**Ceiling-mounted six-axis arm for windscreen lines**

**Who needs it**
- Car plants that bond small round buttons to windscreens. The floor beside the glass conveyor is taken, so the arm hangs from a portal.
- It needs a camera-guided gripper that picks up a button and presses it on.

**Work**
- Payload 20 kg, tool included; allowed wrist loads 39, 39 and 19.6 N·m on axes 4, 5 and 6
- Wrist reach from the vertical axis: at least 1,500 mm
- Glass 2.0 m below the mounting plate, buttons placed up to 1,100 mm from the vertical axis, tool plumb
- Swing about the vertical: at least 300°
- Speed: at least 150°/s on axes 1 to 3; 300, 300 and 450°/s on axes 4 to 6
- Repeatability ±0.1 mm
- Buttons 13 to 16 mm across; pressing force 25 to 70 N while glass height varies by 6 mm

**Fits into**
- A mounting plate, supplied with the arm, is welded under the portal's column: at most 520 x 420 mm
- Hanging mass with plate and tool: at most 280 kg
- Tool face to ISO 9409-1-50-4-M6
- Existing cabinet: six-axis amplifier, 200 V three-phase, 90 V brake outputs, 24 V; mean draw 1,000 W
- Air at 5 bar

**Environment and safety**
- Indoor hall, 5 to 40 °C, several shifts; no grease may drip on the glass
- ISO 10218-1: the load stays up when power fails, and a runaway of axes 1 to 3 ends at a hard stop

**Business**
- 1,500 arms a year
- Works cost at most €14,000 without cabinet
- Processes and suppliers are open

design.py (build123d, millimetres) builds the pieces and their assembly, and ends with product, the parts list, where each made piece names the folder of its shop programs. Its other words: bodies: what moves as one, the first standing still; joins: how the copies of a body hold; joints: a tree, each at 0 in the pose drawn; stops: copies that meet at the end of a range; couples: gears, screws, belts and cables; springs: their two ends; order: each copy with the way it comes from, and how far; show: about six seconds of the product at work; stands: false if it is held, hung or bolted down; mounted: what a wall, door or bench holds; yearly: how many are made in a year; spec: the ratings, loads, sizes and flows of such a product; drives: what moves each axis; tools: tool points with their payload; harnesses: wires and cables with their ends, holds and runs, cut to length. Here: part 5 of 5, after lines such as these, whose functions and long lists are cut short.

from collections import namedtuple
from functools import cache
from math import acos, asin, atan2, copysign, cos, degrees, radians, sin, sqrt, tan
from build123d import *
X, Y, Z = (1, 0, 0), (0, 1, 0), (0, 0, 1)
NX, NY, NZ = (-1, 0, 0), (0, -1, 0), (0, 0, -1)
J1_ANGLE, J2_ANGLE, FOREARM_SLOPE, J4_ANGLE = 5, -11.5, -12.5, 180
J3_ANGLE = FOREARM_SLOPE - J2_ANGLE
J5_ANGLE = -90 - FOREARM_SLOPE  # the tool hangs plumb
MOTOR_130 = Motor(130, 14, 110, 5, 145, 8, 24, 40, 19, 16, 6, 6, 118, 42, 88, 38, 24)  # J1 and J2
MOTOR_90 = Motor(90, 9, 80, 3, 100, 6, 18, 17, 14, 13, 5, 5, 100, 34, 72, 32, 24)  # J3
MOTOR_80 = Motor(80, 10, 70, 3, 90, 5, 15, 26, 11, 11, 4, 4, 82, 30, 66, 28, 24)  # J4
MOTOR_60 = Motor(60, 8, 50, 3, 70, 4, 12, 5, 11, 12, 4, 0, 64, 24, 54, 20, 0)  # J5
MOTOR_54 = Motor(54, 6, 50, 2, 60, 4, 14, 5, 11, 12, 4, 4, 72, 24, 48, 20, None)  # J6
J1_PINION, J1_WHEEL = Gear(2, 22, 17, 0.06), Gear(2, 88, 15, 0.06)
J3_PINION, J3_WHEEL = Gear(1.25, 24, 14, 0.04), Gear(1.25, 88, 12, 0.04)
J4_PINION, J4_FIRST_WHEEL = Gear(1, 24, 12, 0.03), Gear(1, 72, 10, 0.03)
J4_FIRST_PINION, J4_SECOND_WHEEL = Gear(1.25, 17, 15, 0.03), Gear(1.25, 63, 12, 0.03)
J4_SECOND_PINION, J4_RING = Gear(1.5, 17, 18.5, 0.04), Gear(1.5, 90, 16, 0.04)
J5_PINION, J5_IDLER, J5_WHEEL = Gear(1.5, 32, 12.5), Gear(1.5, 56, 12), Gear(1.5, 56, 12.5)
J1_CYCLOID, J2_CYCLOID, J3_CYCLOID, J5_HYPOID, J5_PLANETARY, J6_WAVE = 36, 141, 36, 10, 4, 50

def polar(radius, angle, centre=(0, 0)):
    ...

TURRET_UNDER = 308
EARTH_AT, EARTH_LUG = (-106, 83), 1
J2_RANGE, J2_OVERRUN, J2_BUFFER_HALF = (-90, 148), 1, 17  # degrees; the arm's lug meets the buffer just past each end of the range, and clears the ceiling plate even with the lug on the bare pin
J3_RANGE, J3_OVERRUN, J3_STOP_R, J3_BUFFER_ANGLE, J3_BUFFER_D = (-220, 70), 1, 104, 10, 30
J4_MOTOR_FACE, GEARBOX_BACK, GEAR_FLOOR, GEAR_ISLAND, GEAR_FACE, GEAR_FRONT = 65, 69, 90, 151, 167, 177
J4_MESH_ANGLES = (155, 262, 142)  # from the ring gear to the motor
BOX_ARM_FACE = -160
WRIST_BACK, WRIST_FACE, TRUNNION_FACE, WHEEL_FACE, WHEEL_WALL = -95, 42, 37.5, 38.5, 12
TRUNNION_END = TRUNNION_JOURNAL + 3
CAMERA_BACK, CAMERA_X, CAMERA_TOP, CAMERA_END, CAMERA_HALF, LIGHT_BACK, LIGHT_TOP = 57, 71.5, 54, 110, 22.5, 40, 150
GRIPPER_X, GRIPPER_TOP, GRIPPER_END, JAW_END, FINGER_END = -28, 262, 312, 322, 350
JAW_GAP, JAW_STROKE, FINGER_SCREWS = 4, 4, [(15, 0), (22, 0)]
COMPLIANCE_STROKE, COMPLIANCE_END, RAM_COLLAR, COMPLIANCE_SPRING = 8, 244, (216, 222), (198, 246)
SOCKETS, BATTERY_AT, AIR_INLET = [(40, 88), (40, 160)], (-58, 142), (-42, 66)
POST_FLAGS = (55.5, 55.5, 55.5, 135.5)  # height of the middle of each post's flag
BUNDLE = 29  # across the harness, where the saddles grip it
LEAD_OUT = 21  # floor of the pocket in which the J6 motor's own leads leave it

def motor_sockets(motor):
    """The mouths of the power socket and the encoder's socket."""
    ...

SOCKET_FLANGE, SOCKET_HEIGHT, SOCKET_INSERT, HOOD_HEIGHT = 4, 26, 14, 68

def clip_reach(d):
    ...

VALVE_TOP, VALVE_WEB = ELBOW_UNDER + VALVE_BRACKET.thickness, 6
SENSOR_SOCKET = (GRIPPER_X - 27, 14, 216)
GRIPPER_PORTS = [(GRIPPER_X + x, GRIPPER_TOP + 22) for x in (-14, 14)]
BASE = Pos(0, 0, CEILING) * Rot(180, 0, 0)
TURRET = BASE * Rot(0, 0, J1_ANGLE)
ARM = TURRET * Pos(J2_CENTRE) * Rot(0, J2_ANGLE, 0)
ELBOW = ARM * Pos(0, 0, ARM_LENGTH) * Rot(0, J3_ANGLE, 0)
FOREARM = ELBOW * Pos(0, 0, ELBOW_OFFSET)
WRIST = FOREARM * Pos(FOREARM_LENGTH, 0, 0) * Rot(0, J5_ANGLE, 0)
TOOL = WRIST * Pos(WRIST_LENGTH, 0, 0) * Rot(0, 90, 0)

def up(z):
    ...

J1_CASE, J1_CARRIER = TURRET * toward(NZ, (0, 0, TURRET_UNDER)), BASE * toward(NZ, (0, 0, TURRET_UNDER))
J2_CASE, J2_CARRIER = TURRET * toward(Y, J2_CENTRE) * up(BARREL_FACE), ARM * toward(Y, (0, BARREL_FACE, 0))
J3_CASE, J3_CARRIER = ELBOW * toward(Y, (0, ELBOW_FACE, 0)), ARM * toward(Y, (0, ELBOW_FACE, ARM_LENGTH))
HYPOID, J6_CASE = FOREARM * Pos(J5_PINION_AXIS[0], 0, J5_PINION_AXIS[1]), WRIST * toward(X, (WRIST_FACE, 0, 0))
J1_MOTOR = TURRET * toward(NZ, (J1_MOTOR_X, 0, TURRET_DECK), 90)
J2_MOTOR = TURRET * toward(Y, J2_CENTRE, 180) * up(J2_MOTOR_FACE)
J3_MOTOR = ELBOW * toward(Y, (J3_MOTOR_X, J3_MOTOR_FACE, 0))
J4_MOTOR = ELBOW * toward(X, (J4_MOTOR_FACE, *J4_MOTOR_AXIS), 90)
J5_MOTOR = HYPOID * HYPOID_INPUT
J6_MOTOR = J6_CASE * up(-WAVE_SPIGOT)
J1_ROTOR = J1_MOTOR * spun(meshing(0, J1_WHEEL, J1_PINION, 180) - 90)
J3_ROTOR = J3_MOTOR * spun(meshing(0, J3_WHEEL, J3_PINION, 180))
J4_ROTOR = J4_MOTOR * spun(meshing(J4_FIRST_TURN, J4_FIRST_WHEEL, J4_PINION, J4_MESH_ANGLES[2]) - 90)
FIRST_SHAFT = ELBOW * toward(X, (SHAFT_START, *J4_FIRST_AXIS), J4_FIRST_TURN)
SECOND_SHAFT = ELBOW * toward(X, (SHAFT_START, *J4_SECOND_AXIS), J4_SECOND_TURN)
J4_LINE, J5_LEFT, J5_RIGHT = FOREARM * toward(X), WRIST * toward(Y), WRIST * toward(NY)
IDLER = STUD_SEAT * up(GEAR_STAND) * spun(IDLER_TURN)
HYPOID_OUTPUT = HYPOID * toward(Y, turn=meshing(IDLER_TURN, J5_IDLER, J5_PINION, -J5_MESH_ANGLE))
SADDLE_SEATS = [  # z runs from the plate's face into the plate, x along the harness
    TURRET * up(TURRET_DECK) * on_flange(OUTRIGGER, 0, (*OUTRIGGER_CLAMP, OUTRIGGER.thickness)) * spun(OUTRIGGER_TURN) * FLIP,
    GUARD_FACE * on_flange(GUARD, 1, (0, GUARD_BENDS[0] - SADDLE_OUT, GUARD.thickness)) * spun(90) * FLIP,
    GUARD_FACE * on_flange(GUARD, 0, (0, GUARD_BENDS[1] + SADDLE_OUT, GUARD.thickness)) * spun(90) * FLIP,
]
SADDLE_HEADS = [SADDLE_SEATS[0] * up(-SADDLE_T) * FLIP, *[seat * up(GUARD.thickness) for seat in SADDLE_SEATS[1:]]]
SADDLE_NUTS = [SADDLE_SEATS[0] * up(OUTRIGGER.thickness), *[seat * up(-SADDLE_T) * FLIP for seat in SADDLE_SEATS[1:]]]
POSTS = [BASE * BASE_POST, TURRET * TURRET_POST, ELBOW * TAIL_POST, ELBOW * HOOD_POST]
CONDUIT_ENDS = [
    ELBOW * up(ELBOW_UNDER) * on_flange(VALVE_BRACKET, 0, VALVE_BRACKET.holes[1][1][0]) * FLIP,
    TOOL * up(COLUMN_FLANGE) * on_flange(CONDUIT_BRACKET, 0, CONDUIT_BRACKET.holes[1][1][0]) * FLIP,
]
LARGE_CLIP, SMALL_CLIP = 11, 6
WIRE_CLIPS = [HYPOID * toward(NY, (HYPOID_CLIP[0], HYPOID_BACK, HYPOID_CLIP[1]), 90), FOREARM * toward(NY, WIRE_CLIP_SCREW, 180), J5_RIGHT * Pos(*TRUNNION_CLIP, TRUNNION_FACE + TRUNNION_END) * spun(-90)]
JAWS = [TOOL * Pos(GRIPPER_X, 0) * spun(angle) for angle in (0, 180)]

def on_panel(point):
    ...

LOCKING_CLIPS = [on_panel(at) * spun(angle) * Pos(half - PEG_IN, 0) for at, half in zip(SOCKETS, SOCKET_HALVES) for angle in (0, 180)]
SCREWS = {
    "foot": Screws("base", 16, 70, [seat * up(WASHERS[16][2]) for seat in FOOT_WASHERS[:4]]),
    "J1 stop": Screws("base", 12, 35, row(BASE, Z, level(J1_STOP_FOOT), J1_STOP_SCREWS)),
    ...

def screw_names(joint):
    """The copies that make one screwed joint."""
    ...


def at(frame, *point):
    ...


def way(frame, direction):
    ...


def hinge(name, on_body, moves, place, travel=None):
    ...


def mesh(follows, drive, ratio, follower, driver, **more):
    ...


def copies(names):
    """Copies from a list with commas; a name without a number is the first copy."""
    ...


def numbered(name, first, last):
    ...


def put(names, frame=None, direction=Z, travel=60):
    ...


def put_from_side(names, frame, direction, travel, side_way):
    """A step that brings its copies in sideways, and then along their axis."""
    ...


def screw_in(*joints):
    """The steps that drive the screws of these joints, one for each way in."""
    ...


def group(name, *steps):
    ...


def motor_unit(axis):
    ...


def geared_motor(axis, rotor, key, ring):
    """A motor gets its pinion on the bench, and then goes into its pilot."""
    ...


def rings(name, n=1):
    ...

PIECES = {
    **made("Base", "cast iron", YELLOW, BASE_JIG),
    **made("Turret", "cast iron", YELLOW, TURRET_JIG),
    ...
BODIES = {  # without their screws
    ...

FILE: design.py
    "forearm": f"{numbered('Taper plug', 4, 6)}, J4 bearing inner, Pipe bearing inner, Trunnion bearing outer, J4 ring gear, J4 cable pipe, J4 spindle, Dowel 6x50, "
        "Forearm, J4 cable bush, J4 vernier, J5 scale, J5 stator, J5 brake, J5 encoder, J5 gearbox case, Idler bearing inner, Idler shim, Idler stud, "
        "J5 gear cover, J5 cover gasket, Wrist cable cover, Cable cover gasket, Large wire clip, Small wire clip-1, J5 bearing outer, J5 lip seal",
    "J3 input": "J3 reducer input, J3 centre gear",
    "J3 rotor": "J3 rotor, J3 pinion, Key 5x10-1, J3 end washer",
    "J4 rotor": "J4 rotor, J4 pinion, Key 4x10-1, J4 end washer",
    "J4 first shaft": "J4 first pinion shaft, J4 first wheel, Key 5x10-2, Shaft bearing inner-1, Shaft bearing inner-2",
    "J4 second shaft": "J4 second pinion shaft, J4 second wheel, Key 5x10-3, Shaft bearing inner-3, Shaft bearing inner-4",
    "wrist": "Trunnion bearing inner, J5 bearing inner, J5 wheel, J5 end cap, Dowel 6x16-3, Dowel 6x16-4, J5 trunnion, Trunnion shim, Small wire clip-2, Wrist body, "
        "J6 stator, J6 brake, J6 encoder, J6 reducer case",
    "J5 rotor": "J5 rotor, Key 4x10-2, J5 gearbox input, Set screw M4x4",
    "J5 pinion": "J5 gearbox output, J5 pinion",
    "J5 idler": "J5 idler, Idler bearing outer",
    "J6 rotor": "J6 rotor, Key 4x10-3, J6 wave generator",
    "tool": "J6 flexspline, Tool flange, Dowel 6x24, Tool adapter, Tool column, Camera mount, Camera fence, Camera, Camera plug, Lens, Light mount, Ring light, "
        "Tool foot plate, Flow regulator, Compliance case, Compliance spring, Stroke sensor, Conduit bracket, Conduit fitting-2, Lock nut-2",
    "gripper": "Compliance ram, Gripper body, Air fitting-1, Air fitting-2",
    "jaw 1": "Gripper jaw-1, Finger-1",
    "jaw 2": "Gripper jaw-2, Finger-2",
}

PRESSED = [
    "J1 cable pipe, J1 reducer carrier", "J3 cable pipe, J3 reducer carrier", "J4 cable pipe, J4 ring gear", "J4 cable bush, Forearm",
    "J1 lip seal, Turret", "J3 lip seal, Elbow housing", "J4 pipe seal, Elbow housing", "J4 lip seal, J4 gear cover", "J5 lip seal, Forearm", "J5 end cap, J5 wheel",
    "Core plug-1, Upper arm", "Core plug-2, Upper arm", "Camera plug, Camera",
    "Stop pin-1, Turret", "J2 stop pin, Turret", "J3 stop pin, Elbow housing", "J2 buffer, J2 stop pin", "J3 buffer, J3 stop pin", "J3 bumper, Upper arm",
    "J4 first wheel, J4 first pinion shaft", "J4 second wheel, J4 second pinion shaft",
    "Shaft bearing inner-1, J4 first pinion shaft", "Shaft bearing inner-3, J4 second pinion shaft", "Shaft bearing outer-2, J4 gear cover", "Shaft bearing outer-4, J4 gear cover",
    "Trunnion bearing outer, Forearm", "J5 bearing outer, Forearm", "J5 bearing inner, J5 wheel", "Idler bearing outer, J5 idler",
    "Dowel 6x16-1, Elbow housing", "Dowel 6x16-2, Elbow housing", "Dowel 6x16-3, Wrist body", "Dowel 6x16-4, Wrist body", "Dowel 6x16-5, Turret",
    "Dowel 6x24, Tool flange", "Dowel 6x50, Forearm", "Dowel 12x28-1, Ceiling plate", "Dowel 12x28-2, Ceiling plate",
]
CLAMPED = [f"Locking clip-{n}, {kind} {part}" for n, kind in enumerate(("Power", "Power", "Signal", "Signal"), 1) for part in ("socket", "hood")]

ORDER = [
    put("Base"),
    group("J1 reducer", put("J1 reducer case, J1 reducer carrier, J1 reducer input"), put("J1 cable pipe", BASE, NZ, 150), put("J1 carrier O-ring", BASE, NZ),
          put("J1 case O-ring", BASE, Z, 100), put("J1 centre gear", BASE, Z, 80), *screw_in("J1 gear")),
    put("Port O-ring-1", BASE), put("@J1 reducer", BASE), *screw_in("J1 carrier"), put("Cable post-1", BASE, NZ, 240), *screw_in("post 1"), put("Grease nipple-1", BASE, X),
    put("J1 stop", BASE, Z, 140), *screw_in("J1 stop"),
    group("turret", put("Turret"), put("J1 lip seal, Stop pin-1", TURRET, NZ), put("Taper plug-1", TURRET, NY), put("J2 stop pin", TURRET, Y), put("Dowel 6x16-5", TURRET, X)),
    put("@turret", TURRET, Z, 100), *screw_in("J1 case"), put("Eye bolt", TURRET),  # two guide studs in the J1 case centre the turret before its seal meets the pipe
    put("Cable post-2, Cable outrigger", TURRET, Z, 20), *screw_in("post 2", "outrigger"),
    *geared_motor("J1", J1_ROTOR, "Key 6x14-1", "Large motor O-ring-1"),
    group("J2 reducer", put("J2 reducer case, J2 reducer carrier, J2 reducer input"), put("J2 case O-ring", J2_CASE, NZ), put("J2 carrier O-ring", J2_CASE)),
    put("@J2 reducer", J2_CASE), *screw_in("J2 case"), put("J2 buffer", J2_CASE),
    group("J2 motor", motor_unit("J2"), put("Large motor O-ring-2", J2_MOTOR), put("Key 6x14-2", J2_MOTOR, X, 20)),
    put("@J2 motor", J2_MOTOR, NZ, 160), *screw_in("J2 motor", "J2 input"),
    group("upper arm", put("Upper arm"), put("Core plug-1, Core plug-2, J3 bumper, " + numbered("Port O-ring", 2, 5), ARM, NY, 90)),
    put("@upper arm", ARM, Y, 90), put(numbered("Arm washer", 1, 12), ARM, Y), *screw_in("J2 carrier"), put(numbered("Plug sealing ring", 1, 3), ARM, Y), put(numbered("Grease plug", 1, 3), ARM, Y),
    group("J3 reducer", put("J3 reducer case, J3 reducer carrier, J3 reducer input"), put("J3 cable pipe", J3_CASE, Z, 130), put("J3 case O-ring", J3_CASE, NZ, 80),
          put("J3 centre gear", J3_CASE, NZ), *screw_in("J3 gear")),
    group("elbow", put("Elbow housing"), put("J3 lip seal, J3 stop pin", J3_CASE), put("@J3 reducer", J3_CASE, Z, 80), *screw_in("J3 case"),
          put("Taper plug-2", J3_CASE, NZ), put("J3 buffer", J3_CASE), put("Grease nipple-2", J3_CASE), put("Dowel 6x16-1, Dowel 6x16-2", ELBOW, X),
          put(rings("Pipe bearing"), ELBOW, X, 100), put("J4 pipe seal", ELBOW, X, 100), put("Cable post-3", ELBOW, NX), put("Tall cable post", ELBOW, NY, 200), *screw_in("post 3", "post 4")),
    put("@elbow", ARM, NY, 90), put(numbered("Arm washer", 13, 20), ARM, Y), *screw_in("J3 carrier"), put("Taper plug-3", ARM, Y),
    *geared_motor("J3", J3_ROTOR, "Key 5x10-1", "J3 motor O-ring"),
    *geared_motor("J4", J4_ROTOR, "Key 4x10-1", "J4 motor O-ring"),
    *[group(f"J4 {which} shaft", put(f"J4 {which} pinion shaft"), put(f"Key 5x10-{n + 2}", shaft, X, 20), put(f"J4 {which} wheel", shaft, NZ), put(rings("Shaft bearing", 2 * n + 1), shaft, NZ))
      for n, (which, shaft) in enumerate((("first", FIRST_SHAFT), ("second", SECOND_SHAFT)))],
    group("J4 shafts", put("@J4 second shaft"), put("@J4 first shaft", ELBOW, (0, *polar(1, J4_MESH_ANGLES[1])))), put("@J4 shafts", ELBOW, X, 100),
    group("J6 motor", motor_unit("J6"), put("Key 4x10-3", J6_MOTOR, X, 20), put("J6 wave generator", J6_MOTOR), *screw_in("wave generator")),
    group("J6 drive", put("J6 reducer case, J6 flexspline"), put("@J6 motor", J6_CASE, NZ), *screw_in("J6 motor")),
    group("tool flange", put("Tool flange"), put("Dowel 6x24", TOOL)),  # pressed on the bench, over a hollow anvil; in the reducer's hub the pin is a slip fit
    group("J5 motor", motor_unit("J5"), put("Key 4x10-2", J5_MOTOR, X, 20)),
    group("J5 drive", put("J5 gearbox case, J5 gearbox input, J5 gearbox output"), put("@J5 motor", J5_MOTOR, NZ), *screw_in("J5 motor"),
          put("Set screw M4x4", J5_MOTOR, Y, 40), put("Taper plug-6", J5_MOTOR, Y, 20)),
    group("J5 wheel", put("J5 wheel"), put(rings("J5 bearing"), J5_LEFT, NZ)),
    group("idler", put("J5 idler"), put(rings("Idler bearing"), J5_LEFT, NZ)),
    group("spindle", put("J4 spindle"), put(rings("J4 bearing"), J4_LINE, NZ)),
    group("gear cover", put("J4 gear cover"), *[put(rings("Shaft bearing", n), J4_LINE, NZ) for n in (2, 4)], put("@spindle", J4_LINE, NZ), put("J4 bearing retainer", J4_LINE, NZ),
          put("Plug sealing ring-4, " + numbered("Bonded washer", 1, 6), J4_LINE), *screw_in("retainer", "retainer, inner"), put("J4 lip seal", J4_LINE), put("Grease plug-4", J4_LINE)),
    group("forearm", put("Forearm"), put("J5 lip seal", J5_LEFT), put(rings("Trunnion bearing"), J5_RIGHT), put("Wrist body", FOREARM, X, 160),  # warmed to 80 C, it takes both bearings without force
          put("Dowel 6x16-3, Dowel 6x16-4", J5_LEFT), put("@J5 wheel", J5_LEFT), put("Trunnion shim", J5_RIGHT), put("J5 trunnion", J5_RIGHT), *screw_in("J5 wheel", "trunnion"),
          put("@J6 drive", J6_CASE, Z, 140), *screw_in("J6 case"),  # its leads go ahead, through mouth and trunnion, and are drawn along the groove as the motor goes in
          put("@tool flange", TOOL), *screw_in("tool flange"),
          put("J5 end cap, Idler shim", J5_LEFT), put("@idler", J5_LEFT), put("Idler stud", J5_LEFT), *screw_in("idler stud"),
          put("@J5 drive", J5_RIGHT, Z, 160), *screw_in("hypoid"), put("J5 pinion", J5_LEFT), *screw_in("J5 pinion"),  # a key reaches the gearbox's screws past the pinion
          put("J5 cover gasket", J5_LEFT), put("J5 gear cover", J5_LEFT), put("Taper plug-4", FOREARM), put("Taper plug-5", J5_LEFT), *screw_in("side cover"),
          put("J4 vernier", J5_LEFT), *screw_in("vernier"), put("J5 scale", FOREARM, X),
          put("J4 cable bush, Dowel 6x50", J4_LINE, NZ), put("@gear cover", J4_LINE, NZ), put("J4 ring gear", J4_LINE, NZ), *screw_in("spindle"),
          put("J4 cable pipe", J4_LINE, NZ)),
    put("@forearm", ELBOW, X, 120), *screw_in("gear cover, outer", "gear cover, inner"),
    group("panel", put("Connector panel"), put("Power socket, Signal socket, Battery case, Air bulkhead", BASE, NX, 80), put("Bulkhead nut", BASE, X), *screw_in("panel parts")),
    put("@panel", BASE, NX, 80), *screw_in("panel", "earth"),
    put("Cable saddle-1", SADDLE_HEADS[0], Z, 40), *screw_in("saddle 1"), put_from_side(numbered("Saddle nut", 1, 2), SADDLE_NUTS[0], Z, 10, X),
    group("guard", put("Cable guard"), put("Cable saddle-2, Cable saddle-3", ARM, NY), *screw_in("saddle 2", "saddle 3"),
          *[put(numbered("Saddle nut", 2 * n + 1, 2 * n + 2), SADDLE_SEATS[n], NZ, 20) for n in (1, 2)]),
    put("@guard", ARM, Y), *screw_in("guard"),
    put("Large wire clip, Small wire clip-1, Small wire clip-2", J5_RIGHT), *screw_in("wire clips", "trunnion clip"),
    put("Cable cover gasket", J5_RIGHT), put("Wrist cable cover", J5_RIGHT), *screw_in("cable cover"),
    put("J2 motor cover", TURRET, NY, 170), *screw_in("J2 cover"),
    put("J3 motor cover", ELBOW, NY, 220), *screw_in("J3 cover"),
    put("Tail cover", ELBOW, NX, 130), *screw_in("tail cover"),
    group("plate", put("Ceiling plate"), put("Dowel 12x28-1, Dowel 12x28-2", BASE)),
    put("@plate", BASE, NZ), *[put_from_side(f"{name}-{a}, {name}-{b}", BASE, Z, 75, out) for name in ("Foot washer", "Screw M16x70") for a, b, out in ((1, 4, NY), (2, 3, Y))],
    put(numbered("Foot washer", 5, 8), BASE, NZ), put(numbered("Foot nut", 1, 4), BASE, NZ),
    group("compliance unit", put("Compliance case, Compliance ram, Compliance spring")),
    group("gripper", put("Gripper body, Gripper jaw-1, Gripper jaw-2"), put("Finger-1, Finger-2", TOOL), *screw_in("finger 1", "finger 2"),
          put("Air fitting-1, Air fitting-2", TOOL, Y), put("@compliance unit", TOOL, NZ), *screw_in("gripper"), put("Stroke sensor", TOOL, NX)),
    group("camera", put("Camera mount"), put("Camera fence", TOOL, Y), *screw_in("fence"), put("Camera", TOOL, X), *screw_in("camera")),
    group("light", put("Light mount"), put("Ring light", TOOL, X), *screw_in("light")),
    group("tool", put("Tool column"), put("Tool foot plate", TOOL), *screw_in("foot plate"), put("@gripper", TOOL), *screw_in("compliance unit"),
          put("Flow regulator", TOOL, NX), *screw_in("tool valve"), put("@camera", TOOL, X), put("@light", TOOL, X), *screw_in("mounts"), put("Lens", TOOL, Z, 90)),
    put("Tool adapter", TOOL), *screw_in("adapter"), put("@tool", TOOL), put("Conduit bracket", TOOL, Y), *screw_in("column"),
    put("Valve bracket", ELBOW), *screw_in("valve bracket"), put("Valve block, Valve block node, Valve block silencer", ELBOW, Z, 110), *screw_in("valve block", "silencer"),
    *[step for n, seat in enumerate(CONDUIT_ENDS, 1) for step in (put(f"Conduit fitting-{n}", seat, Z, 20), put(f"Lock nut-{n}", seat, NZ, 12))],
    group("junction box", put("Box arm"), put("Junction box", ELBOW, Y), *screw_in("junction box")),
    put("@junction box", ELBOW, NY), *screw_in("box arm"),
    put("Camera plug", TOOL, NZ, 20), put("Power hood, Signal hood", BASE, NX), *[put(f"Locking clip-{n}", place, X, 7) for n, place in enumerate(LOCKING_CLIPS, 1)],
]

# Supply, all from the controller's cabinet, whose stop circuit opens the amplifier's contactors and drops the brakes:
#   200 V three-phase from the six-axis servo amplifier, by the power socket, to motors J1 to J6 (9, 9, 4.6, 2.7, 2.5 and 1.5 A;
#     at peak torque J1 and J2 draw 23 A on the 40 A contacts, J3 11 A for a part of a second on those of 10 A)
#   earth by a core to each motor, and by a 6 mm2 lead to the earth screw, whose face is left bare, through the panel into the base
#   90 V DC from the amplifier's brake outputs, by the power socket, to the six brakes (0.3 A each)
#   5 V from the amplifier's encoder inputs, by the signal socket, with a twisted data pair to each encoder (0.3 A each); each screen has its contact.
#     J6, the farthest, loses 0.12 V in the robot, and 0.07 V in the 1 mm2 supply cores of 7 m of signal cable
#   6 V from the battery case to the encoders, which keeps their count without power
#   24 V from the robot I/O (fused 2 A), by the signal socket, to the valve block and the junction box; thence to camera, ring light and stroke sensor
#   camera data from the vision computer, in a cable that hangs beside J1, to the junction box
#   air at 5 bar, by the bulkhead union, to the valve block; thence through the conduit and the flow regulator to the gripper
def end(copy, by, frame, point, out, across=None, **more):
    return {"on": copies(copy)[0], "by": by, "at": at(frame, *point), "out": way(frame, out), **({"row": way(frame, across)} if across else {}), **more}


def hold(frame, point, along, **more):
    return {"at": at(frame, *point), "along": way(frame, along), **more}


def led(frame, *points):
    return [at(frame, *point) for point in points]


def taped(*via):
    return {"via": list(via), "cover": "tape"}


def sleeved(*via):
    return {"via": list(via), "cover": "braid"}


def jacketed(*via):
    return {"via": list(via), "cover": "sleeve"}


def lead(kind, d, start, finish, *cores, **more):
    return {"kind": kind, "d": d, "from": start, "to": finish, **({"cores": list(cores)} if cores else {}), **more}


Axle = namedtuple("Axle", "place motor gauge amps")
AXLES = {"J1": Axle(J1_MOTOR, MOTOR_130, 14, 9), "J2": Axle(J2_MOTOR, MOTOR_130, 14, 9), "J3": Axle(J3_MOTOR, MOTOR_90, 16, 4.6),
         "J4": Axle(J4_MOTOR, MOTOR_80, 18, 2.7), "J5": Axle(J5_MOTOR, MOTOR_60, 22, 2.5), "J6": Axle(J6_MOTOR, MOTOR_54, 22, 1.5)}
# net: its pin at the far end, its colour. The M12 and M8 plugs are pinned to IEC 61076-2: 1 brown, 2 white, 3 blue (0 V), 4 black; D-coded pairs are 1-3 and 2-4.
ENCODER_CORES = {"5V": (1, "red"), "0V": (2, "black"), "data": (3, "white 0.14 mm2"), "data return": (4, "blue 0.14 mm2"), "screen": (7, "clear")}
ENCODER_CABLES = [(4.4, 0.25)] * 2 + [(4.8, 0.5)] * 4  # across, and mm2 of the supply pair; J3 to J6 are 3 to 4 m from the panel
BATTERY_CORES = {"6V": (5, "violet"), "6V return": (6, "brown")}
CAMERA_CORES = {"pair A+": (1, "orange"), "pair A-": (3, "blue"), "pair B+": (2, "green"), "pair B-": (4, "red")}
VALVE_CORES = {"open": (2, "white"), "valve 0V": (3, "blue"), "close": (4, "black")}
BOX_CORES = {"24V": (1, "brown"), "light": (2, "white"), "0V": (3, "blue"), "trigger": (4, "black"), "pressed": (5, "grey")}
SENSOR_CORES = {"24V": (1, "brown"), "0V": (3, "blue"), "pressed": (4, "black")}


def motor_ends(axis, power, encoder, *exits):
    """exits: the ways in which angled plugs lead off, on the elbow."""
    axle, parts = AXLES[axis], (("power", "brake", power), ("encoder", "encoder", encoder))
    angled = [{"exit": way(ELBOW, out), "row": list(Vector(way(ELBOW, out)).cross(Vector(way(axle.place, X))))} for out in exits] or [{}, {}]
    return {f"{axis} {name}": end(f"{axis} {part}", plug, axle.place, mouth, X, Z if axle.motor.socket else Y, keyed="coded housing", **more)
            for (name, part, plug), mouth, more in zip(parts, motor_sockets(axle.motor), angled)}


def power_wires(axis, start, phases, rest, finish, insulation="flex"):
    """phases, rest: the first of three pins each at the start."""
    gauge, amps = AXLES[axis][2:]
    cores = [("U", gauge, "red", amps), ("V", gauge, "white", amps), ("W", gauge, "black", amps), ("PE", gauge, "green-yellow", 0), ("brake +", 26, "orange", 0.3), ("brake -", 26, "grey", 0.3)]
    return [[f"{axis} {net}", f"{start}.{(phases, rest)[k // 3] + k % 3}", f"{finish}.{k + 1}", f"AWG{size} {insulation} {colour}", load] for k, (net, size, colour, load) in enumerate(cores)]


def cores_of(cores, first, amps, prefix="", shift=0):
    """From pin first onward, or pin for pin without one."""
    return [[prefix + net, str(first + k if first else pin), str(pin + shift), colour, amps] for k, (net, (pin, colour)) in enumerate(cores.items())]


def battery_wires(axis, first):
    return [[net, f"battery.{a}", f"{axis} encoder.{b}", f"AWG26 flex {colour}", amps] for net, a, b, colour, amps in cores_of(BATTERY_CORES, first, 0.01, f"{axis} ")]


def tie(post, beside, d, along, on_copy=None):
    return hold(POSTS[post - 1], (9.6 - d / 2, beside, POST_FLAGS[post - 1]), along, tie=on_copy or f"Cable post-{post}")


def saddle(n):
    return hold(SADDLE_SEATS[n - 1], (0, 0, -BUNDLE / 2), X, by=f"Cable saddle-{n}")


def clip(n, d, copy, along=X):
    return hold(WIRE_CLIPS[n], (0, -clip_reach(d), d / 2 + 1.5), along, by=copy)


WRIST_PLUGS = {"J6 power": ("Micro-Fit 2x3", (505, -31, -40)), "J6 encoder": ("Micro-Fit 2x4", (505, -45, -37))}
POWER_PINS = ((1, 7), (4, 10), (13, 16), (19, 22), (25, 28), (31, 34))  # of each axis; 1 to 6 are the 40 A contacts


def wrist_plugs(out, other):
    return {name: {"body": "forearm", "by": plug, "at": at(FOREARM, *point), "out": way(FOREARM, out), "row": way(FOREARM, Y), "mates": f"{other}.{name}"} for name, (plug, point) in WRIST_PLUGS.items()}


# Its ties and saddles are closed with each axis at the middle of its travel, so that the torsion cables, which lie loose in their sleeves, twist alike both ways.
ARM_HARNESS = {
    "name": "Arm", "after": "@panel",
    "ends": {
        "power": end("Connector panel", "heavy-duty 42", on_panel(SOCKETS[0]), (0, 0, -SOCKET_INSERT), NZ, X, drawn="Power socket-1", amps=10, keyed="size 16B"),
        "signal": end("Connector panel", "heavy-duty 42", on_panel(SOCKETS[1]), (0, 0, -SOCKET_INSERT), NZ, X, drawn="Signal socket-1", amps=10, keyed="size 10B"),
        "battery": end("Battery case", "Micro-Fit 2x6", on_panel(BATTERY_AT), (0, 0, -58), NZ, X),
        "air": end("Air bulkhead", "fitting", on_panel(AIR_INLET), (0, 0, -16), NZ),
        **motor_ends("J1", "M23 6", "M17 8"), **motor_ends("J2", "M23 6", "M17 8"),
        **motor_ends("J3", "M17 6", "M17 8", Y, (0, -1, 1.4)), **motor_ends("J4", "M17 6", "M17 8", (-1, -1.4, 0), NX),
        **motor_ends("J5", "Micro-Fit 2x3", "Micro-Fit 2x4"), **wrist_plugs(X, "Wrist"),
        "vision": {"by": "open", "at": at(BASE, -384, 120, -60), "out": way(BASE, Z)},
        "valves": end("Valve block node", "M12 4", ELBOW, (76.4, -10, VALVE_TOP + 52), NX),
        "valve air": end("Valve block", "fitting", ELBOW, (52, -20, VALVE_TOP + 20), NX),
        "box": end("Junction box", "M12 5", ELBOW, (374, BOX_ARM_FACE + 14, 62), NX),
        "box data": end("Junction box", "M12 4", ELBOW, (374, BOX_ARM_FACE + 14, 86), NX, keyed="D-coded"),
    },
    "holds": {
        "base": hold(BASE, (-62, 50, 160), (1, 0.1, 0.25)), "tie 1": tie(1, 20, 25, NY), "tie 2": tie(2, 8, 15, Z),
        **{f"saddle {n}": saddle(n) for n in (1, 2, 3)},
        "tie 3": tie(4, 52, 22, Z, "Tall cable post-1"), "tie 4": tie(3, 14, 11, NZ), "clip": clip(0, LARGE_CLIP, "Large wire clip-1"),
        "under": hold(ELBOW, (-70, -66, 228), (0.8, 0.4, 0.4)), "box tie": hold(ELBOW, (200, BOX_ARM_FACE - 10, 86), X, tie="Box arm-1"),
    },
    "runs": [
        *[taped(start, length, "base") for start, length in (("power", 142), ("signal", 118), ("battery", 135))], ["air", 185, "base"],
        taped("base", 78, "tie 1"),
        sleeved("tie 1", 620, *led(BASE, (76, 36, 150), (92, 4, 100), (56, -16, 66), (6, -14, 94), (-2, -12, 170), (-2, -12, 300)), "tie 2"),
        sleeved("tie 2", 335, *led(TURRET, (-22, -40, 500), (-35, -150, 490), (-80, -185, 510)), "J1 power"),
        sleeved("tie 2", 400, *led(TURRET, (-20, -30, 570), (-35, -140, 590), (-78, -175, 570)), "J1 encoder"),
        sleeved("tie 2", 200, *led(TURRET, (-14, -20, 520), (-26, -70, 528)), "J2 power"),
        sleeved("tie 2", 275, *led(TURRET, (-14, -25, 545), (-24, -105, 545)), "J2 encoder"),
        sleeved("tie 1", 760, *led(BASE, (80, 52, 150), (104, 36, 90), (60, 18, 48), (10, 10, 84), (2, 10, 170)), *led(TURRET, (4, 8, 370), (2, 26, 412), (-14, 58, 418), (-48, 88, 408)), "saddle 1"),
        ["vision", 1330, *led(BASE, (-326, 140, 149), (-226, 165, 309), (-166, 185, 485), (-153, 200, 631), (-120, 205, 705), (-66, 200, 642), (-36, 180, 546), (-40, 150, 440)), "saddle 1"],
        {"via": ["saddle 1", 685, *led(TURRET, (-128, 216, 362), (-130, 280, 396), (-90, 315, 472), (-10, 312, 558), (77, 262, 630)),
                 "saddle 2", 414, *led(ARM, (0, 187, 270), (0, 186, 390), (0, 187, 510)), "saddle 3"], "cover": "grey conduit 23"},
        {"via": ["saddle 3", 626, *led(ARM, (0, 240, 640), (0, 282, 682), (0, 300, 728), (0, 274, 772), (0, 220, 778), (0, 150, 770), (0, 40, 770)), "tie 3"], "cover": "grey sleeve"},
        taped("tie 3", 315, *led(ELBOW, (8, -132, -42), (32, -142, -46), (48, -110, -44), (48, -40, -30), (40, -4, -20), (18, -4, -6)), "J3 power"),
        taped("tie 3", 235, *led(ELBOW, (3, -140, -34), (16, -168, -10), (30, -170, 25), (22, -158, 50)), "J3 encoder"),
        jacketed("tie 3", 385, *led(ELBOW, (-4, -142, -30), (-14, -162, 5), (-40, -160, 52), (-86, -176, 96), (-97, -190, 150), (-77, -180, 184)), "J4 power"),
        jacketed("tie 3", 402, *led(ELBOW, (-6, -138, -30), (-20, -152, 5), (-52, -148, 54), (-112, -136, 88), (-147, -122, 140), (-135, -118, 182)), "J4 encoder"),
        taped("tie 3", 470, *led(ELBOW, (10, -134, -32), (36, -144, -14), (48, -112, 4), (44, -66, 20), (30, -34, 54), (12, -30, 88), (-30, -40, 90), (-90, -48, 96), (-122, -26, 100)), "tie 4"),
        jacketed("tie 4", 720, *led(FOREARM, (60, 0, 0), (200, 0, 0), (370, -12, 6), (440, -34, 26), (540, -33, 36)), "clip"),
        taped("clip", 168, *led(FOREARM, (560, -34, -34), (505, -52, -18)), "J5 power"),
        taped("clip", 198, *led(FOREARM, (560, -34, -34), (515, -54, -22), (466, -64, -12)), "J5 encoder"),
        taped("clip", 104, *led(FOREARM, (568, -28, -36)), "J6 power"), taped("clip", 104, *led(FOREARM, (565, -34, -34)), "J6 encoder"),
        {"via": ["tie 3", 450, *led(ELBOW, (8, -138, -28), (30, -150, -2), (40, -118, 24), (22, -80, 38), (-14, -72, 48), (-56, -76, 64), (-95, -82, 112), (-96, -80, 185)), "under"], "cover": "grey sleeve"},
        ["under", 135, "valves"], ["under", 140, "valve air"],
        {"via": ["tie 3", 335, *led(ELBOW, (12, -140, -30), (38, -160, 4), (46, -158, 48), (66, -176, 80), (120, -180, 98)), "box tie"], "cover": "grey sleeve"},
        ["box tie", 160, *led(ELBOW, (250, -160, 112), (290, -146, 84)), "box"], ["box tie", 150, *led(ELBOW, (250, -160, 114), (295, -146, 96)), "box data"],
    ],
    "wires": [wire for n, axis in enumerate(AXLES) for wire in (*power_wires(axis, "power", *POWER_PINS[n], f"{axis} power"), *battery_wires(axis, 2 * n + 1))],
    "cables": [
        *[lead(f"2x{supply} + 2x0.14 screened twisted-pair torsion robot cable", d, "signal", f"{axis} encoder", *cores_of(ENCODER_CORES, 5 * n + 1, 0.3, f"{axis} "))
          for n, (axis, (d, supply)) in enumerate(zip(AXLES, ENCODER_CABLES))],
        lead("3x0.25 torsion robot cable grey", 4.2, "signal", "valves", *cores_of(VALVE_CORES, 31, 0.1)),
        lead("5x0.25 torsion robot cable grey", 4.7, "signal", "box", *cores_of(BOX_CORES, 34, 0.4)),
        lead("FireWire torsion robot cable, two screened 110 ohm pairs, grey", 4.8, "vision", "box data", *cores_of(CAMERA_CORES, None, 0.01)),
        lead("PU hose 6x4 blue", 6, "air", "valve air"),
    ],
}
# The J6 motor's own leads. Between the clip on the trunnion and the one on the forearm they lie in a coil of a turn and a half, which J5 winds and unwinds.
COIL_R, COIL_RISE = 27.5, 8.5
WRIST_COIL = [(*polar(COIL_R, 180 + 45 * k), TRUNNION_FACE + TRUNNION_END + 5 + COIL_RISE * min(k / 7, 1)) for k in range(1, 13)]
WRIST_HARNESS = {
    "name": "Wrist", "after": "@J6 drive",
    "ends": {
        **wrist_plugs(NX, "Arm"),
        "motor": end("J6 stator", "lead", WRIST, (0, -LEAD_OUT, 0), NY, pins={str(k + 1): at(WRIST, 1.6 * (k % 4 - 1.5), -LEAD_OUT, 1.6 * (k // 4 - 1.5)) for k in range(13)}),
    },
    "holds": {"clip": clip(1, SMALL_CLIP, "Small wire clip-1"), "trunnion": clip(2, SMALL_CLIP, "Small wire clip-2")},
    "runs": [
        sleeved("motor", 92, *led(J5_RIGHT, (3, -3, 44), (4, 4, 58), (-4, 17, 64), (-18, 18, 63)), "trunnion", 356, *led(J5_RIGHT, *WRIST_COIL), *led(FOREARM, (695, -64, 22)), "clip"),
        taped("clip", 240, *led(FOREARM, (600, -60, 14), (520, -50, 14), (484, -38, 0), (474, -32, -26)), "J6 power"),
        taped("clip", 260, *led(FOREARM, (600, -62, 18), (520, -64, 22), (480, -60, 12), (466, -50, -20)), "J6 encoder"),
    ],
    "wires": [*power_wires("J6", "J6 power", 1, 4, "motor", "PTFE flex"),
              *[[net, f"J6 encoder.{a}", f"motor.{b}", f"AWG28 PTFE flex {colour}", amps] for net, a, b, colour, amps in cores_of(BATTERY_CORES, None, 0.01, "J6 ", 6)]],
    "cables": [lead("2x0.25 + 2x0.14 screened twisted-pair robot cable", 3.6, "J6 encoder", "motor", *cores_of(ENCODER_CORES, None, 0.3, "J6 ", 6))],
}

# With this tool on, a program keeps J5 off its last 50 degrees while J6 turns, and never winds J4 and J6 to their ends together: the conduit would kink.
TOOL_HARNESS = {
    "name": "Tool",
    "ends": {
        **{f"valve {n}": end("Valve block", "fitting", ELBOW, (186, y, VALVE_TOP + 22), X) for n, y in ((1, -16), (2, 26))},
        **{f"regulator {n}": end("Flow regulator", "fitting", TOOL, (x, 0, 126), NZ) for n, x in ((1, -66), (2, -54))},
        "box light": end("Junction box", "M8 3", ELBOW, (392, BOX_ARM_FACE + 20, 100), Z),
        "box camera": end("Junction box", "M12 6", ELBOW, (424, BOX_ARM_FACE + 20, 100), Z),
        "box sensor": end("Junction box", "M8 4", ELBOW, (382, BOX_ARM_FACE + 8, 100), Z),
        "sensor": end("Stroke sensor", "M8 4", TOOL, SENSOR_SOCKET, Y),
        "light": end("Ring light", "lead", TOOL, (50, 30, 160), Y),
        "camera": end("Camera", "mould", TOOL, (CAMERA_X, -6, CAMERA_TOP - 36), NZ, drawn="Camera plug-1"),
    },
    "holds": {f"fitting {n}": hold(seat, (0, 0, 30), along, by=f"Conduit fitting-{n}") for n, seat, along in zip((1, 2), CONDUIT_ENDS, (Z, NZ))},
    "runs": [
        ["valve 1", 170, "fitting 1"], ["valve 2", 175, "fitting 1"],
        ["box light", 340, *led(ELBOW, (370, -125, 190), (280, -70, 250), (268, -20, 260)), "fitting 1"],
        ["box sensor", 340, *led(ELBOW, (362, -132, 188), (276, -72, 244), (264, -22, 256)), "fitting 1"],
        ["box camera", 395, *led(ELBOW, (395, -125, 205), (275, -85, 262), (258, -24, 262)), "fitting 1"],
        {"via": ["fitting 1", 1520, *led(ELBOW, (480, 70, 215), (630, 240, 80), (790, 420, -60), (915, 530, -130), (975, 515, -70), (915, 440, -10), (860, 360, 50), (817, 260, 127), (780, 175, 196)), "fitting 2"],
         "cover": "conduit 29"},  # a long loop, with the camera cable inside it
        ["fitting 2", 155, *led(TOOL, (-24, 50, 86), (-56, 24, 88)), "regulator 1"], ["fitting 2", 145, *led(TOOL, (-22, 48, 88), (-46, 22, 92)), "regulator 2"],
        ["fitting 2", 190, *led(TOOL, (-10, 48, 94), (15, 52, 140), (42, 56, 160)), "light"],
        ["fitting 2", 280, *led(TOOL, (-24, 54, 92), (-50, 70, 124), (-66, 110, 160), (-62, 104, 204), (-56, 70, 217)), "sensor"],
        ["fitting 2", 280, *led(TOOL, (-6, 50, 84), (30, 44, 78), (58, 58, 40), (68, 48, 0), (70, 16, -12)), "camera"],
    ],
    "cables": [
        *[lead("PU hose 4x2.5 blue", 4, f"valve {n}", f"regulator {n}") for n in (1, 2)],
        lead("2x0.25 robot cable grey", 4, "box light", "light", ["light", "1", "1", "brown", 0.2], ["0V", "3", "2", "blue", 0.2]),
        lead("3x0.25 robot cable", 4.2, "box sensor", "sensor", *cores_of(SENSOR_CORES, None, 0.02)),
        lead("FireWire robot cable grey", 5, "box camera", "camera", amps=0.3),
    ],
}
GRIPPER_HOSES = [{
    "name": f"Gripper hose {n}",
    "ends": {"regulator": end("Flow regulator", "fitting", TOOL, (-60, 9, high), Y), "port": end("Gripper body", "fitting", TOOL, (x, 31, z), Y, drawn=f"Air fitting-{n}")},
    "runs": [["regulator", length, *led(TOOL, (-56, out - 10, high + 14), (x - 6, out, z - 30)), "port"]],
    "cables": [lead("PU hose 4x2.5 blue", 4, "regulator", "port")],
} for n, (x, z), high, out, length in zip((1, 2), GRIPPER_PORTS, (166, 150), (62, 76), (190, 220))]


def to_cabinet(name, start, kind, d, top, length, *points, **more):
    """A lead from the connector panel, up past the ceiling plate."""
    return {"name": name, "ends": {"robot": start, "cabinet": {"by": "open", "at": at(BASE, *top), "out": way(BASE, Z)}},
            "runs": [["robot", length, *led(BASE, *points), "cabinet"]], "cables": [lead(kind, d, "robot", "cabinet", **more)]}


def hood(n, kind):
    return end(f"{kind} socket", "heavy-duty", on_panel(SOCKETS[n - 1]), (0, 0, SOCKET_HEIGHT + HOOD_HEIGHT), Z, X, drawn=f"{kind} hood-1", amps=10, keyed="housing size")


EARTH_LEAD = {
    "name": "Earth lead", "after": "@panel",
    "ends": {"base": end("Connector panel", "ring M6", on_panel(EARTH_AT), (0, 0, 0), NX, Z), "cabinet": {"by": "open", "at": at(BASE, -300, -120, -60), "out": way(BASE, Z)}},
    "runs": [["base", 250, *led(BASE, (-205, -150, 80), (-275, -140, 35)), "cabinet"]],
    "wires": [["PE", "base.1", "cabinet.1", "6 mm2 green-yellow"]],
}
HARNESSES = [
    ARM_HARNESS, WRIST_HARNESS, TOOL_HARNESS, *GRIPPER_HOSES, EARTH_LEAD,
    to_cabinet("Power cable", hood(1, "Power"), "motor power cable", 20, (-440, 80, -60), 280, (-370, 58, 94), (-436, 78, 30), amps=9),
    to_cabinet("Signal cable", hood(2, "Signal"), "screened encoder cable with supply cores of 1 mm2", 15, (-470, 100, -60), 390, (-390, 66, 172), (-470, 98, 90), amps=2),
    to_cabinet("Air hose", end("Air bulkhead", "fitting", on_panel(AIR_INLET), (0, 0, 18), Z), "PU hose 8x5 blue", 8, (-420, 10, -60), 290, (-310, -30, 52)),
]

product = {
    "name": "Six-axis industrial robot, 20 kg, ceiling mounted (M-16iB/20)",
    "yearly": 1500,
    "pieces": PIECES,
    "bodies": {body: copies(names) + [name for joint, screws in SCREWS.items() if screws.body == body for name in screw_names(joint)] for body, names in BODIES.items()},
    "joins": [[*copies(pair), kind] for kind, pairs in (("press", PRESSED), ("clamp", CLAMPED), ("glue", ["J5 scale, Forearm"])) for pair in pairs],
    "joints": [
        hinge("J1", "base", "turret", TURRET * up(TURRET_UNDER - 30), [-170 - J1_ANGLE, 170 - J1_ANGLE]),  # all ranges are the controller's; J1, J2 and J3 have stops just beyond them
        hinge("J2", "turret", "arm", J2_CASE * up(25), [limit - J2_ANGLE for limit in J2_RANGE]),
        hinge("J3", "arm", "elbow", J3_CASE * up(25), [limit - J3_ANGLE for limit in J3_RANGE]),
        hinge("J4", "elbow", "forearm", J4_LINE * up(GEAR_ISLAND), [-200 - J4_ANGLE, 200 - J4_ANGLE]),
        hinge("J5", "forearm", "wrist", J5_LEFT, [-140 - J5_ANGLE, 140 - J5_ANGLE]),
        hinge("J6", "wrist", "tool", TOOL * up(-20), [-450, 450]),
        hinge("J1 input", "turret", "J1 input", J1_CASE),
        hinge("J1 rotor", "turret", "J1 rotor", J1_MOTOR),
        hinge("J2 rotor", "turret", "J2 rotor", J2_MOTOR),
        hinge("J3 input", "elbow", "J3 input", J3_CASE),
        hinge("J3 rotor", "elbow", "J3 rotor", J3_MOTOR),
        hinge("J4 second shaft", "elbow", "J4 second shaft", SECOND_SHAFT),
        hinge("J4 first shaft", "elbow", "J4 first shaft", FIRST_SHAFT),
        hinge("J4 rotor", "elbow", "J4 rotor", J4_MOTOR),
        hinge("J5 idler", "forearm", "J5 idler", IDLER),
        hinge("J5 pinion", "forearm", "J5 pinion", HYPOID_OUTPUT),
        hinge("J5 rotor", "forearm", "J5 rotor", J5_MOTOR),
        hinge("J6 rotor", "wrist", "J6 rotor", J6_MOTOR),
        {"name": "compliance", "type": "slide", "on": "tool", "moves": "gripper", "at": at(TOOL, GRIPPER_X, 0, RAM_COLLAR[1]), "axis": way(TOOL, NZ), "range": [0, COMPLIANCE_STROKE]},
        *[{"name": f"jaw {n}", "type": "slide", "on": "gripper", "moves": f"jaw {n}", "at": at(jaw, 15, 0, GRIPPER_END), "axis": way(jaw, X), "range": [0, JAW_STROKE]} for n, jaw in enumerate(JAWS, 1)],
    ],
    "stops": [*[{"joint": f"jaw {n}", "at": travel, "between": [f"Gripper jaw-{n}", "Gripper body-1"]} for n in (1, 2) for travel in (0, JAW_STROKE)],
              *[{"joint": "compliance", "at": travel, "between": ["Compliance ram-1", "Compliance case-1"]} for travel in (0, COMPLIANCE_STROKE)]],
    "springs": [{"copy": "Compliance spring-1", "from": ["tool", at(TOOL, GRIPPER_X, 0, COMPLIANCE_SPRING[0])], "to": ["gripper", at(TOOL, GRIPPER_X, 0, COMPLIANCE_SPRING[1])]}],
    "couples": [
        mesh("J1 input", "J1", J1_CYCLOID, "J1 reducer input-1", "J1 reducer carrier-1", unit=True),
        mesh("J1 rotor", "J1 input", -J1_WHEEL.teeth / J1_PINION.teeth, "J1 pinion-1", "J1 centre gear-1"),
        mesh("J2 rotor", "J2", J2_CYCLOID, "J2 reducer input-1", "J2 reducer carrier-1", unit=True),
        mesh("J3 input", "J3", -J3_CYCLOID, "J3 reducer input-1", "J3 reducer carrier-1", unit=True),
        mesh("J3 rotor", "J3 input", -J3_WHEEL.teeth / J3_PINION.teeth, "J3 pinion-1", "J3 centre gear-1"),
        mesh("J4 second shaft", "J4", -J4_RING.teeth / J4_SECOND_PINION.teeth, "J4 second pinion shaft-1", "J4 ring gear-1"),
        mesh("J4 first shaft", "J4 second shaft", -J4_SECOND_WHEEL.teeth / J4_FIRST_PINION.teeth, "J4 first pinion shaft-1", "J4 second wheel-1"),
        mesh("J4 rotor", "J4 first shaft", -J4_FIRST_WHEEL.teeth / J4_PINION.teeth, "J4 pinion-1", "J4 first wheel-1"),
        mesh("J5 idler", "J5", -J5_WHEEL.teeth / J5_IDLER.teeth, "J5 idler-1", "J5 wheel-1"),
        mesh("J5 pinion", "J5 idler", -J5_IDLER.teeth / J5_PINION.teeth, "J5 pinion-1", "J5 idler-1"),
        mesh("J5 rotor", "J5 pinion", J5_HYPOID * J5_PLANETARY, "J5 gearbox input-1", "J5 gearbox output-1", unit=True),
        mesh("J6 rotor", "J6", -J6_WAVE, "J6 wave generator-1", "J6 flexspline-1", unit=True),
    ],
    "drives": [
        *[{"joint": axis, "by": [f"{axis} stator-1", f"{axis} rotor-1"], "rated": rated, "peak": peak, "speed": speed, "brake": True}
          for axis, rated, peak, speed in (("J1", 950, 2450, 165), ("J2", 960, 2500, 165), ("J3", 410, 1020, 175), ("J4", 80, 180, 350), ("J5", 55, 130, 340), ("J6", 24, 56, 520))],
        *[{"joint": f"jaw {n}", "by": ["Gripper body-1", f"Gripper jaw-{n}"], "rated": 45, "peak": 60, "speed": 80} for n in (1, 2)],
    ],
    "tools": [{"on": "Tool flange-1", "at": at(TOOL, 0, 0, 0), "payload_kg": 20}],
    "order": ORDER,
    "harnesses": HARNESSES,
    "show": [
        {"move": {"J2": -8, "J3": 22, "J5": -14, "jaw 1": JAW_STROKE, "jaw 2": JAW_STROKE}, "seconds": 0.8},
        {"move": {"J1": -75, "J2": 30, "J3": -25, "J4": -45, "J5": 35, "J6": 60}, "seconds": 1.6},
        {"move": {"jaw 1": 0, "jaw 2": 0}, "seconds": 0.4},
        {"move": {"J1": 20, "J2": -5, "J3": 20, "J4": 0, "J5": -15, "J6": -30}, "seconds": 1.7},
        {"move": {"J1": 0, "J2": 0, "J3": 0, "J5": 0, "J6": 0}, "seconds": 1.1},
        {"move": {"J3": -0.4, "J5": 0.4, "compliance": 5}, "seconds": 0.4},
        {"move": {"J3": 0, "J5": 0, "compliance": 0, "jaw 1": JAW_STROKE, "jaw 2": JAW_STROKE}, "seconds": 0.4},
    ],
    "stands": False,
    "mounted": ["Ceiling plate-1"],  # welded under the portal's column, which is left out
    "spec": {
        "grams": 248000,  # 220 kg of robot, 21 of ceiling plate and bolts, 7 of tool and valves
        "volts": 200, "watts": 1000,  # the mean draw in work
        "mates": [["Tool flange-1", "PCD 50"]],
        "loads": [{"on": "Tool flange-1", "newtons": 200, "way": [0, 0, -1], "at": at(TOOL, 0, 0, 0)},
                  *[{"joint": axis, "newton_metres": allowed} for axis, allowed in (("J4", 39), ("J5", 39), ("J6", 19.6))]],
    },
}
